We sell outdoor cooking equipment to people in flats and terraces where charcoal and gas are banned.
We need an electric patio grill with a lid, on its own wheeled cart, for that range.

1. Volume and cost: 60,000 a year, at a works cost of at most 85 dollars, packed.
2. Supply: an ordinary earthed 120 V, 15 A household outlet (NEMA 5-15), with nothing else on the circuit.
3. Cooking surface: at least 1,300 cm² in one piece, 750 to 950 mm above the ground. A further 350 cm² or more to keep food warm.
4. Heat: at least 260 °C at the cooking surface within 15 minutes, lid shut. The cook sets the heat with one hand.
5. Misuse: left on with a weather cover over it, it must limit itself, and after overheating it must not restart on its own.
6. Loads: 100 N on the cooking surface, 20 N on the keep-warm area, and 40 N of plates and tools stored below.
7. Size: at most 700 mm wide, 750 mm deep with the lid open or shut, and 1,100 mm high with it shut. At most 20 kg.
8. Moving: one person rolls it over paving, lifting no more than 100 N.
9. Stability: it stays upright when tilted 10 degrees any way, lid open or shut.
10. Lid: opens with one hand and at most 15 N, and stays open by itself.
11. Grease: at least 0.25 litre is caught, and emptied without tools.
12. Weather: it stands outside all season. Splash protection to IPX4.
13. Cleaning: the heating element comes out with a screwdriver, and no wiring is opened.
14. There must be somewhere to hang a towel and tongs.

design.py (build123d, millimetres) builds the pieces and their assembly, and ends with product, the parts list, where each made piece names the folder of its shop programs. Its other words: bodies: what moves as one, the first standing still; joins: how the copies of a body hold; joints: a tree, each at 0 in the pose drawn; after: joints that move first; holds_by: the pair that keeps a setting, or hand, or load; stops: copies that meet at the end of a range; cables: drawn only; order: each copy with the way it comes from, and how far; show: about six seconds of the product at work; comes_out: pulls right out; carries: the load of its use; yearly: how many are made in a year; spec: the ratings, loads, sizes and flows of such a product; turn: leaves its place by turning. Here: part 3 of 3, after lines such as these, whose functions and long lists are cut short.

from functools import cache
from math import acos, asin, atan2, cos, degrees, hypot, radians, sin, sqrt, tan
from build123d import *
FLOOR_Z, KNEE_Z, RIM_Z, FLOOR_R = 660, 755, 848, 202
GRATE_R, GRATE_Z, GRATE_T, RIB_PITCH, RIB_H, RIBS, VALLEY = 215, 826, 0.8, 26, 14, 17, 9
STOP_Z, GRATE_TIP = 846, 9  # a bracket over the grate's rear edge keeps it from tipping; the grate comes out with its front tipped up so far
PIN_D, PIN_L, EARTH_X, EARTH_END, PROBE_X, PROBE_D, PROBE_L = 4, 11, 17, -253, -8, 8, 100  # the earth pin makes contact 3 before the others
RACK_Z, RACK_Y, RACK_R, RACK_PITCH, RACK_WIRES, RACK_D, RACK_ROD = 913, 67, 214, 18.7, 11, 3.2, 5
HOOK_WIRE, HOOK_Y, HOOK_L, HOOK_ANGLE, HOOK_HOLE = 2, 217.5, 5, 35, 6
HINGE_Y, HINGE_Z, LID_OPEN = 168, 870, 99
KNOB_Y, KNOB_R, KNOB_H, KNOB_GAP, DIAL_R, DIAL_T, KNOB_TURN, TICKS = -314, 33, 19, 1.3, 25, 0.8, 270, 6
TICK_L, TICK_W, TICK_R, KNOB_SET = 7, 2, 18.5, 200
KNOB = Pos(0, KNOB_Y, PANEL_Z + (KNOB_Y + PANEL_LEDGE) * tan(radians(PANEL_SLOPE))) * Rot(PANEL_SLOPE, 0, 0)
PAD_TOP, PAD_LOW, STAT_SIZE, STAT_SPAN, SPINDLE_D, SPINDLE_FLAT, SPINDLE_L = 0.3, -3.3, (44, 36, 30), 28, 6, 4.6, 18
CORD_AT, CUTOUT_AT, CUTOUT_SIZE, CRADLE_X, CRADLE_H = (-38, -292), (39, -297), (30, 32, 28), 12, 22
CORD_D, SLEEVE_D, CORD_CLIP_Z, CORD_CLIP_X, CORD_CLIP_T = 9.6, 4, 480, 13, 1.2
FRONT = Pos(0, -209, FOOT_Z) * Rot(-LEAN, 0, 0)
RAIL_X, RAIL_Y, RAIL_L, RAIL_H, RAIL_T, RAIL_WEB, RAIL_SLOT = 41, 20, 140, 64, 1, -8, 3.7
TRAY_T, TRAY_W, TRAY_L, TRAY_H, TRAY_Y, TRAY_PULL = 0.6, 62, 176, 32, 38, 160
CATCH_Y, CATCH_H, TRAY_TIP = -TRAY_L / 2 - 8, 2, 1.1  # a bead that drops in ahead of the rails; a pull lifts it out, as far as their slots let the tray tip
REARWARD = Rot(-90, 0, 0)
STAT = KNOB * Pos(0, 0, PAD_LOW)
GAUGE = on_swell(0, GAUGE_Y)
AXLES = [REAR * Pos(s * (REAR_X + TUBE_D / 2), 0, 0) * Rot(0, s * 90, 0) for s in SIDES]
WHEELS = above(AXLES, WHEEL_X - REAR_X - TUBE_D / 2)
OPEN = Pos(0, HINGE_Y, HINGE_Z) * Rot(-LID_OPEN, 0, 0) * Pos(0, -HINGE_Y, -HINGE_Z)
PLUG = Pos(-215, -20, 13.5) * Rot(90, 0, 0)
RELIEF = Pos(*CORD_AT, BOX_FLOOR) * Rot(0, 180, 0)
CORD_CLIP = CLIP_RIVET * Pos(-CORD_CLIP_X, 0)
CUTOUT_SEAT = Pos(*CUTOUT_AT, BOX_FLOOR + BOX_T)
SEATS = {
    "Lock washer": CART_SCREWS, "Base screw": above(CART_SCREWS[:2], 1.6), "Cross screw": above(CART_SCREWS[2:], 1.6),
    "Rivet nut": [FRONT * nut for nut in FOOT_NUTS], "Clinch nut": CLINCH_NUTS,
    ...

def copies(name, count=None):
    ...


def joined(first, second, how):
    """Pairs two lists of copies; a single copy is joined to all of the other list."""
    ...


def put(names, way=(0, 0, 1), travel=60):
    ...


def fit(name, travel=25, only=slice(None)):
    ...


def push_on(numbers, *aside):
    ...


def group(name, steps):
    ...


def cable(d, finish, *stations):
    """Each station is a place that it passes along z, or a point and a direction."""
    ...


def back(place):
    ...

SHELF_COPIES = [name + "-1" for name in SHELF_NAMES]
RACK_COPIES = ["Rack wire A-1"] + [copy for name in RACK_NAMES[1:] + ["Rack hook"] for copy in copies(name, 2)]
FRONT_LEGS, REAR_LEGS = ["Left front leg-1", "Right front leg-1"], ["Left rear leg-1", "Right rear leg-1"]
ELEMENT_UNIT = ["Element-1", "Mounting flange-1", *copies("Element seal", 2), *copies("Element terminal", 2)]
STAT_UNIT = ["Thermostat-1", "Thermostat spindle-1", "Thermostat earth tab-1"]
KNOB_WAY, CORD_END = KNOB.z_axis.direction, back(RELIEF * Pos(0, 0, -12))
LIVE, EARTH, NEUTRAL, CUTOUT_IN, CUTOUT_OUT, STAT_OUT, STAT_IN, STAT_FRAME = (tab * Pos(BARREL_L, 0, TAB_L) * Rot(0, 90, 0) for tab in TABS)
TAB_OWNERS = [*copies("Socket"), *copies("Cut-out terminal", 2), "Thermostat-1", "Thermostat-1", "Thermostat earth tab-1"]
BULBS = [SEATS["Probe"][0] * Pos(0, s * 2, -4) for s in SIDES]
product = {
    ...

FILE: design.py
    "joins": [
        # MIG welds of the leg sets
        *joined(FRONT_LEGS, "Foot tube-1", "weld"), *joined(FRONT_LEGS, copies("Front plate", 2), "weld"),
        *joined(REAR_LEGS, "Cross member-1", "weld"), *joined(REAR_LEGS, "Rear plate-1", "weld"),
        *joined(REAR_LEGS, copies("Axle sleeve"), "weld"), *joined("Right front leg-1", copies("Leg sleeve"), "weld"),
        # Resistance and stud welds, made before plating or enamelling
        *[join for rod in ("Shelf rod-1", "Shelf rod-2", "Shelf spine-1") for join in joined(rod, SHELF_COPIES, "weld")],
        *[join for rod in ("Rack rod-1", "Rack bow-1") for join in joined(RACK_COPIES, rod, "weld")],
        *joined("Bowl-1", copies("Weld stud") + copies("Cone nut") + copies("Element nut") + copies("Tray rail", 2) + copies("Box stay", 2), "weld"), ["Grate-1", "Grate ring-1", "weld"],
        *joined(copies("Rack bracket", 3) + copies("Hinge bracket", 2) + ["Grate stop-1", "Grate bracket-6", "Grate bracket-7"], "Wind shield-1", "weld"),
        *joined(["Lid-1", "Lid bracket-1", "Lid bracket-2"], "Lid stiffener-1", "weld"),
        *joined(copies("Rivet nut"), "Foot tube-1", "crimp"), *joined(copies("Clinch nut"), "Cart base-1", "press"),
        *joined(copies("Hubcap"), copies("Wheel"), "snap"), *joined(copies("Wheel clip", 2), copies("Axle"), "clamp"),
        ["Strain relief-1", "Control box-1", "snap"], ["Dial-1", "Knob-1", "glue"], ["Slope label-1", "Cart base-1", "glue"],
        ["Knob clip-1", "Knob-1", "clamp"], ["Knob clip-1", "Thermostat spindle-1", "clamp"],  # the clip springs onto the spindle, but is barbed into the knob
        *joined(copies("Panel insert"), "Control panel-1", "overmould"), *joined(copies("Handle insert"), "Handle-1", "overmould"), *joined(copies("Socket"), "Control box-1", "press"),
        *joined(copies("Receptacle"), TAB_OWNERS, "press"), *joined(copies("Lid bumper"), "Lid-1", "clamp"),
        *joined("Clip rivet-1", ["Cord clip-1", "Left front leg-1"], "stake"),
        *joined(2 * copies("Shelf rod", 2), FRONT_LEGS + REAR_LEGS, "rests"),  # the shelf lies in the legs' holes, captive between their far walls
        *joined("Grate ring-1", copies("Grate bracket", 7), "rests"),
        *joined("Rack bow-1", copies("Rack bracket", 3), "rests"),  # its hooks in the wind shield also keep it from tipping forward
    ],
    "joints": [
        {"name": "lid", "type": "hinge", "on": "cart", "moves": "lid", "at": [0, HINGE_Y, HINGE_Z], "axis": [1, 0, 0], "range": [0, LID_OPEN],
         "holds_by": "hand"},  # open, it lies past centre on its bumpers
        {"name": "heat", "type": "hinge", "on": "cart", "moves": "knob", "at": KNOB.position, "axis": -KNOB_WAY, "range": [-KNOB_SET, KNOB_TURN - KNOB_SET]},
        {"name": "tray", "type": "turn-slide", "on": "cart", "moves": "tray", "at": [0, RAIL_Y + RAIL_L / 2, FLOOR_Z - RAIL_H], "axis": [0, 1, 0], "about": [-1, 0, 0],
         "range": {"slide": [0, TRAY_PULL], "turn": [0, TRAY_TIP]}, "after": {"tray.turn": TRAY_TIP}, "comes_out": True},
        *[{"name": name, "type": "hinge", "on": "cart", "moves": name, "at": at.position, "axis": [1, 0, 0]} for name, at in zip(("left wheel", "right wheel"), WHEELS)],
    ],

    "stops": [{"joint": "lid", "at": 0, "between": ["Lid-1", "Bowl-1"]}, {"joint": "lid", "at": LID_OPEN, "between": ["Lid bumper-1", "Bowl-1"]},
              {"joint": "tray.slide", "at": 0, "between": ["Grease tray-1", "Tray rail-1"]}],
    "cables": [  # 1 m of the cord's 1.8 m is drawn
        cable(CORD_D, "black rubber", PLUG * Pos(0, 0, 46), ((-150, -195, 130), (0.1, 0.1, 1)), ((CORD_CLIP * Pos(0, 0, 5 + CORD_CLIP_T)).position, FRONT.z_axis.direction),
              back(RELIEF * Pos(0, 0, 30)), CORD_END),
        # The cord's own cores run on to their receptacles; the two that reach the hot sockets wear 200 C glass-braided silicone sleeves from jacket to crimp
        cable(3, "black rubber", CORD_END, ((-15, -275, 756), (1, 0.2, -0.3)), back(CUTOUT_IN)),
        cable(SLEEVE_D, "white silicone", CORD_END, ((-25, -272, 752), (1, 1, -0.5)), ((15, -262, 752), (1, 0, 0.3)), back(NEUTRAL)),
        cable(SLEEVE_D, "green silicone", CORD_END, ((-15, -268, 762), (1, 0.3, 0)), back(EARTH)),
        # Links of 2.5 mm2 in glass-braided silicone
        cable(3, "black silicone", CUTOUT_OUT, back(STAT_IN)),
        cable(3, "black silicone", STAT_OUT, ((-54, -274, 783), (0, 0.4, 1)), back(LIVE)),
        cable(3, "green silicone", STAT_FRAME, ((-20, -268, 770), (1, 0, -0.5)), back(EARTH)),
        # Capillary tubes, which also earth the probe and the cut-out's frame
        cable(1.5, "stainless steel", STAT * Pos(PROBE_X, STAT_SIZE[1] / 2, -8) * REARWARD, BULBS[0]),
        cable(1.5, "stainless steel", CUTOUT_SEAT * Pos(0, 6, CUTOUT_SIZE[2]), ((15, -282, 786), (-1, 0.2, 0.2)), BULBS[1]),
    ],
    # Welded groups are coated between their welds and their next step
    "order": [
        {"put": ["Cross member-1"]}, put("Left rear leg-1", (-1, 0, 0)), put("Right rear leg-1", (1, 0, 0)), put("Rear plate-1"), *fit("Axle sleeve", 45),
        group("base", [{"put": ["Cart base-1"]}, *fit("Clinch nut"), put("Slope label-1")]), put("@base", (0, -1, 0)), *fit("Lock washer", only=slice(2, None)), *fit("Cross screw"),
        group("shelf", [{"put": ["Shelf wire A-1"]}, put(["Shelf rod-1", "Shelf rod-2", "Shelf spine-1"], (0, 0, -1)), put(SHELF_COPIES[1:])]),

        group("front legs", [{"put": ["Foot tube-1"]}, put(FRONT_LEGS, FRONT.z_axis.direction), put(copies("Front plate", 2)), *fit("Leg sleeve", 45),
                             *fit("Rivet nut"), *fit("Foot cap"), *fit("Cap rivet"), put("Cord clip-1", (-1, 0, 0)), *fit("Clip rivet")]),
        put("@shelf", (0, -1, 0)), put("@front legs", (0, -1, 0)), *fit("Lock washer", only=slice(2)), *fit("Base screw"),
        put("Cart strap-1", (1, 0, 0)), *fit("Leg bolt", 55), *fit("Strap screw"), *fit("Strap nut", 12),
        *fit("Axle", 60), *fit("Axle washer", 18), *fit("Axle nut", 18), *fit("Wheel", 45), *fit("Wheel washer"),
        *[put(clip, -at.x_axis.direction, 21) for clip, at in zip(copies("Wheel clip", 2), AXLES)], *fit("Hubcap"),
        group("wind shield", [{"put": ["Wind shield-1"]}, put(copies("Rack bracket", 3) + ["Grate stop-1", "Grate bracket-6", "Grate bracket-7"], (0, -1, 0), 20), put(copies("Hinge bracket", 2), (0, 1, 0), 20)]),
        group("knob", [{"put": ["Knob-1"]}, put("Knob clip-1", -KNOB_WAY, 20), put("Dial-1", KNOB_WAY)]),
        group("panel", [{"put": ["Control panel-1"]}, *fit("Panel insert", 12)]),
        group("controls", [  # all wiring is done in the open box, on the bench
            {"put": ["Control box-1"]}, *fit("Socket", 35), put("Probe-1", (0, -1, 0), PROBE_L + 5), *fit("Probe seal", PROBE_L), *fit("Probe nut", PROBE_L),
            put("Strain relief-1", (0, 0, -1)), put(["Cut-out-1", *copies("Cut-out terminal", 2)]), *fit("Cut-out nut"), *push_on((4, 5), (0, 0, 10)),
            put(STAT_UNIT, KNOB_WAY), *push_on((6, 7, 8, 1, 2, 3)),
            put("@panel", KNOB_WAY), *fit("Thermostat screw"), *fit("Box screw"), put("@knob", KNOB_WAY)]),
        group("firebox", [
            {"put": ["Bowl-1"]}, *fit("Weld stud"), *fit("Cone nut"), *fit("Element nut"), put(copies("Tray rail", 2), (0, 0, -1)), put(copies("Box stay", 2), (0, -1, 0)),
            put("Towel bar-1", (0, -1, 0)), *fit("Bar washer"), *fit("Bar screw"),
            put("Heat shield-1", travel=200), put("Reflector-1", travel=200), *fit("Cone screw"),
            put(copies("Element support", 2), travel=80), *fit("Wall screw", only=slice(2)), *fit("Wall nut", 10, slice(2)),
            {"put": ["@wind shield"], "path": [[0, -10, 0], [0, 0, 80]]}, put(copies("Grate bracket", 3) + ["Grate bracket-5"], travel=50), put("Grate bracket-4", (0, -1, 0), 50), *fit("Wall screw", only=slice(2, None)), *fit("Wall nut", 40, slice(2, None)),
            *fit("Panel spacer"), put("@controls", (0, -1, 0), 110), *fit("Panel screw"), *fit("Stay screw")]),
        put("@firebox", travel=100), *fit("Stud nut", 80),
        # The element plugs in last, and comes out for cleaning by these two screws
        {"put": ELEMENT_UNIT, "path": [[0, 40, 0], [0, 0, 160]]}, put("Baffle-1", travel=90), *fit("Element screw"),
        group("grate", [{"put": ["Grate ring-1"]}, put("Grate-1")]), {"put": ["@grate"], "turn": {"at": [0, GRATE_R, GRATE_Z + RIB_H], "axis": [1, 0, 0], "angle": -GRATE_TIP}, "path": [[0, -22, 0], [0, 0, 44], [0, -60, 0], [0, 0, 100]]},
        group("rack", [{"put": ["Rack wire A-1"]}, put(["Rack rod-1", "Rack bow-1"], (0, 0, -1)), put(RACK_COPIES[1:])]),
        {"put": ["@rack"], "turn": {"at": [0, HOOK_Y, RACK_Z + RACK_D / 2], "axis": [1, 0, 0], "angle": -HOOK_ANGLE}, "path": [[0, -60, 0]]},
        group("handle", [{"put": ["Handle-1"]}, *fit("Handle insert", 12)]),
        group("lid", [{"put": ["Lid-1"]}, put("Lid stiffener-1", (0, 0, -1)), put("Lid bracket-1", (-1, 0, 0)), put("Lid bracket-2", (1, 0, 0)),
                      *[put(copy, -seat.y_axis.direction, 15) for copy, seat in zip(copies("Lid bumper"), SEATS["Lid bumper"])],
                      put("@handle"), *fit("Handle washer"), *fit("Handle screw"), put("Bezel-1", (OPEN * GAUGE).z_axis.direction),
                      *fit("Bezel screw"), *fit("Bezel washer"), *fit("Bezel nut"), *fit("Thermometer", 40), *fit("Gauge washer", 40), *fit("Wing nut", 40)]),
        put("@lid", (0, 1, 0), 120), put(copies("Hinge nut"), (0, 1, -0.5), 25), *fit("Hinge screw"),
        {"put": ["Grease tray-1"], "path": [[0, 0, CATCH_H + 0.3], [0, 300, 0]]},
        put(["Plug-1", "Plug pins-1", "Cord tag-1"], travel=30),  # the plug is moulded onto the cord, and comes with the box
    ],
    "show": [{"move": {"heat": KNOB_TURN - KNOB_SET}, "seconds": 0.7}, {"move": {"lid": LID_OPEN}, "seconds": 1.4}, {"move": {"heat": -KNOB_SET}, "seconds": 1.1},
             {"move": {"lid": 0}, "seconds": 1.4}, {"move": {"tray.turn": TRAY_TIP}, "seconds": 0.2}, {"move": {"tray.slide": TRAY_PULL / 2}, "seconds": 0.6},
             {"move": {"tray.slide": 0, "heat": 0}, "seconds": 0.7}, {"move": {"tray.turn": 0}, "seconds": 0.2}],
    "carries": [{"on": ["Grate-1"], "newtons": 100}, {"on": SHELF_COPIES, "newtons": 40}, {"on": RACK_COPIES, "newtons": 20}],
    "spec": {"volts": 120, "watts": 1750, "ip": 24, "hot": {"Element-1": 750, "Mounting flange-1": 250, **dict.fromkeys(copies("Element terminal", 2), 150)}, "size": [635, None, None], "grams": 18300},
}
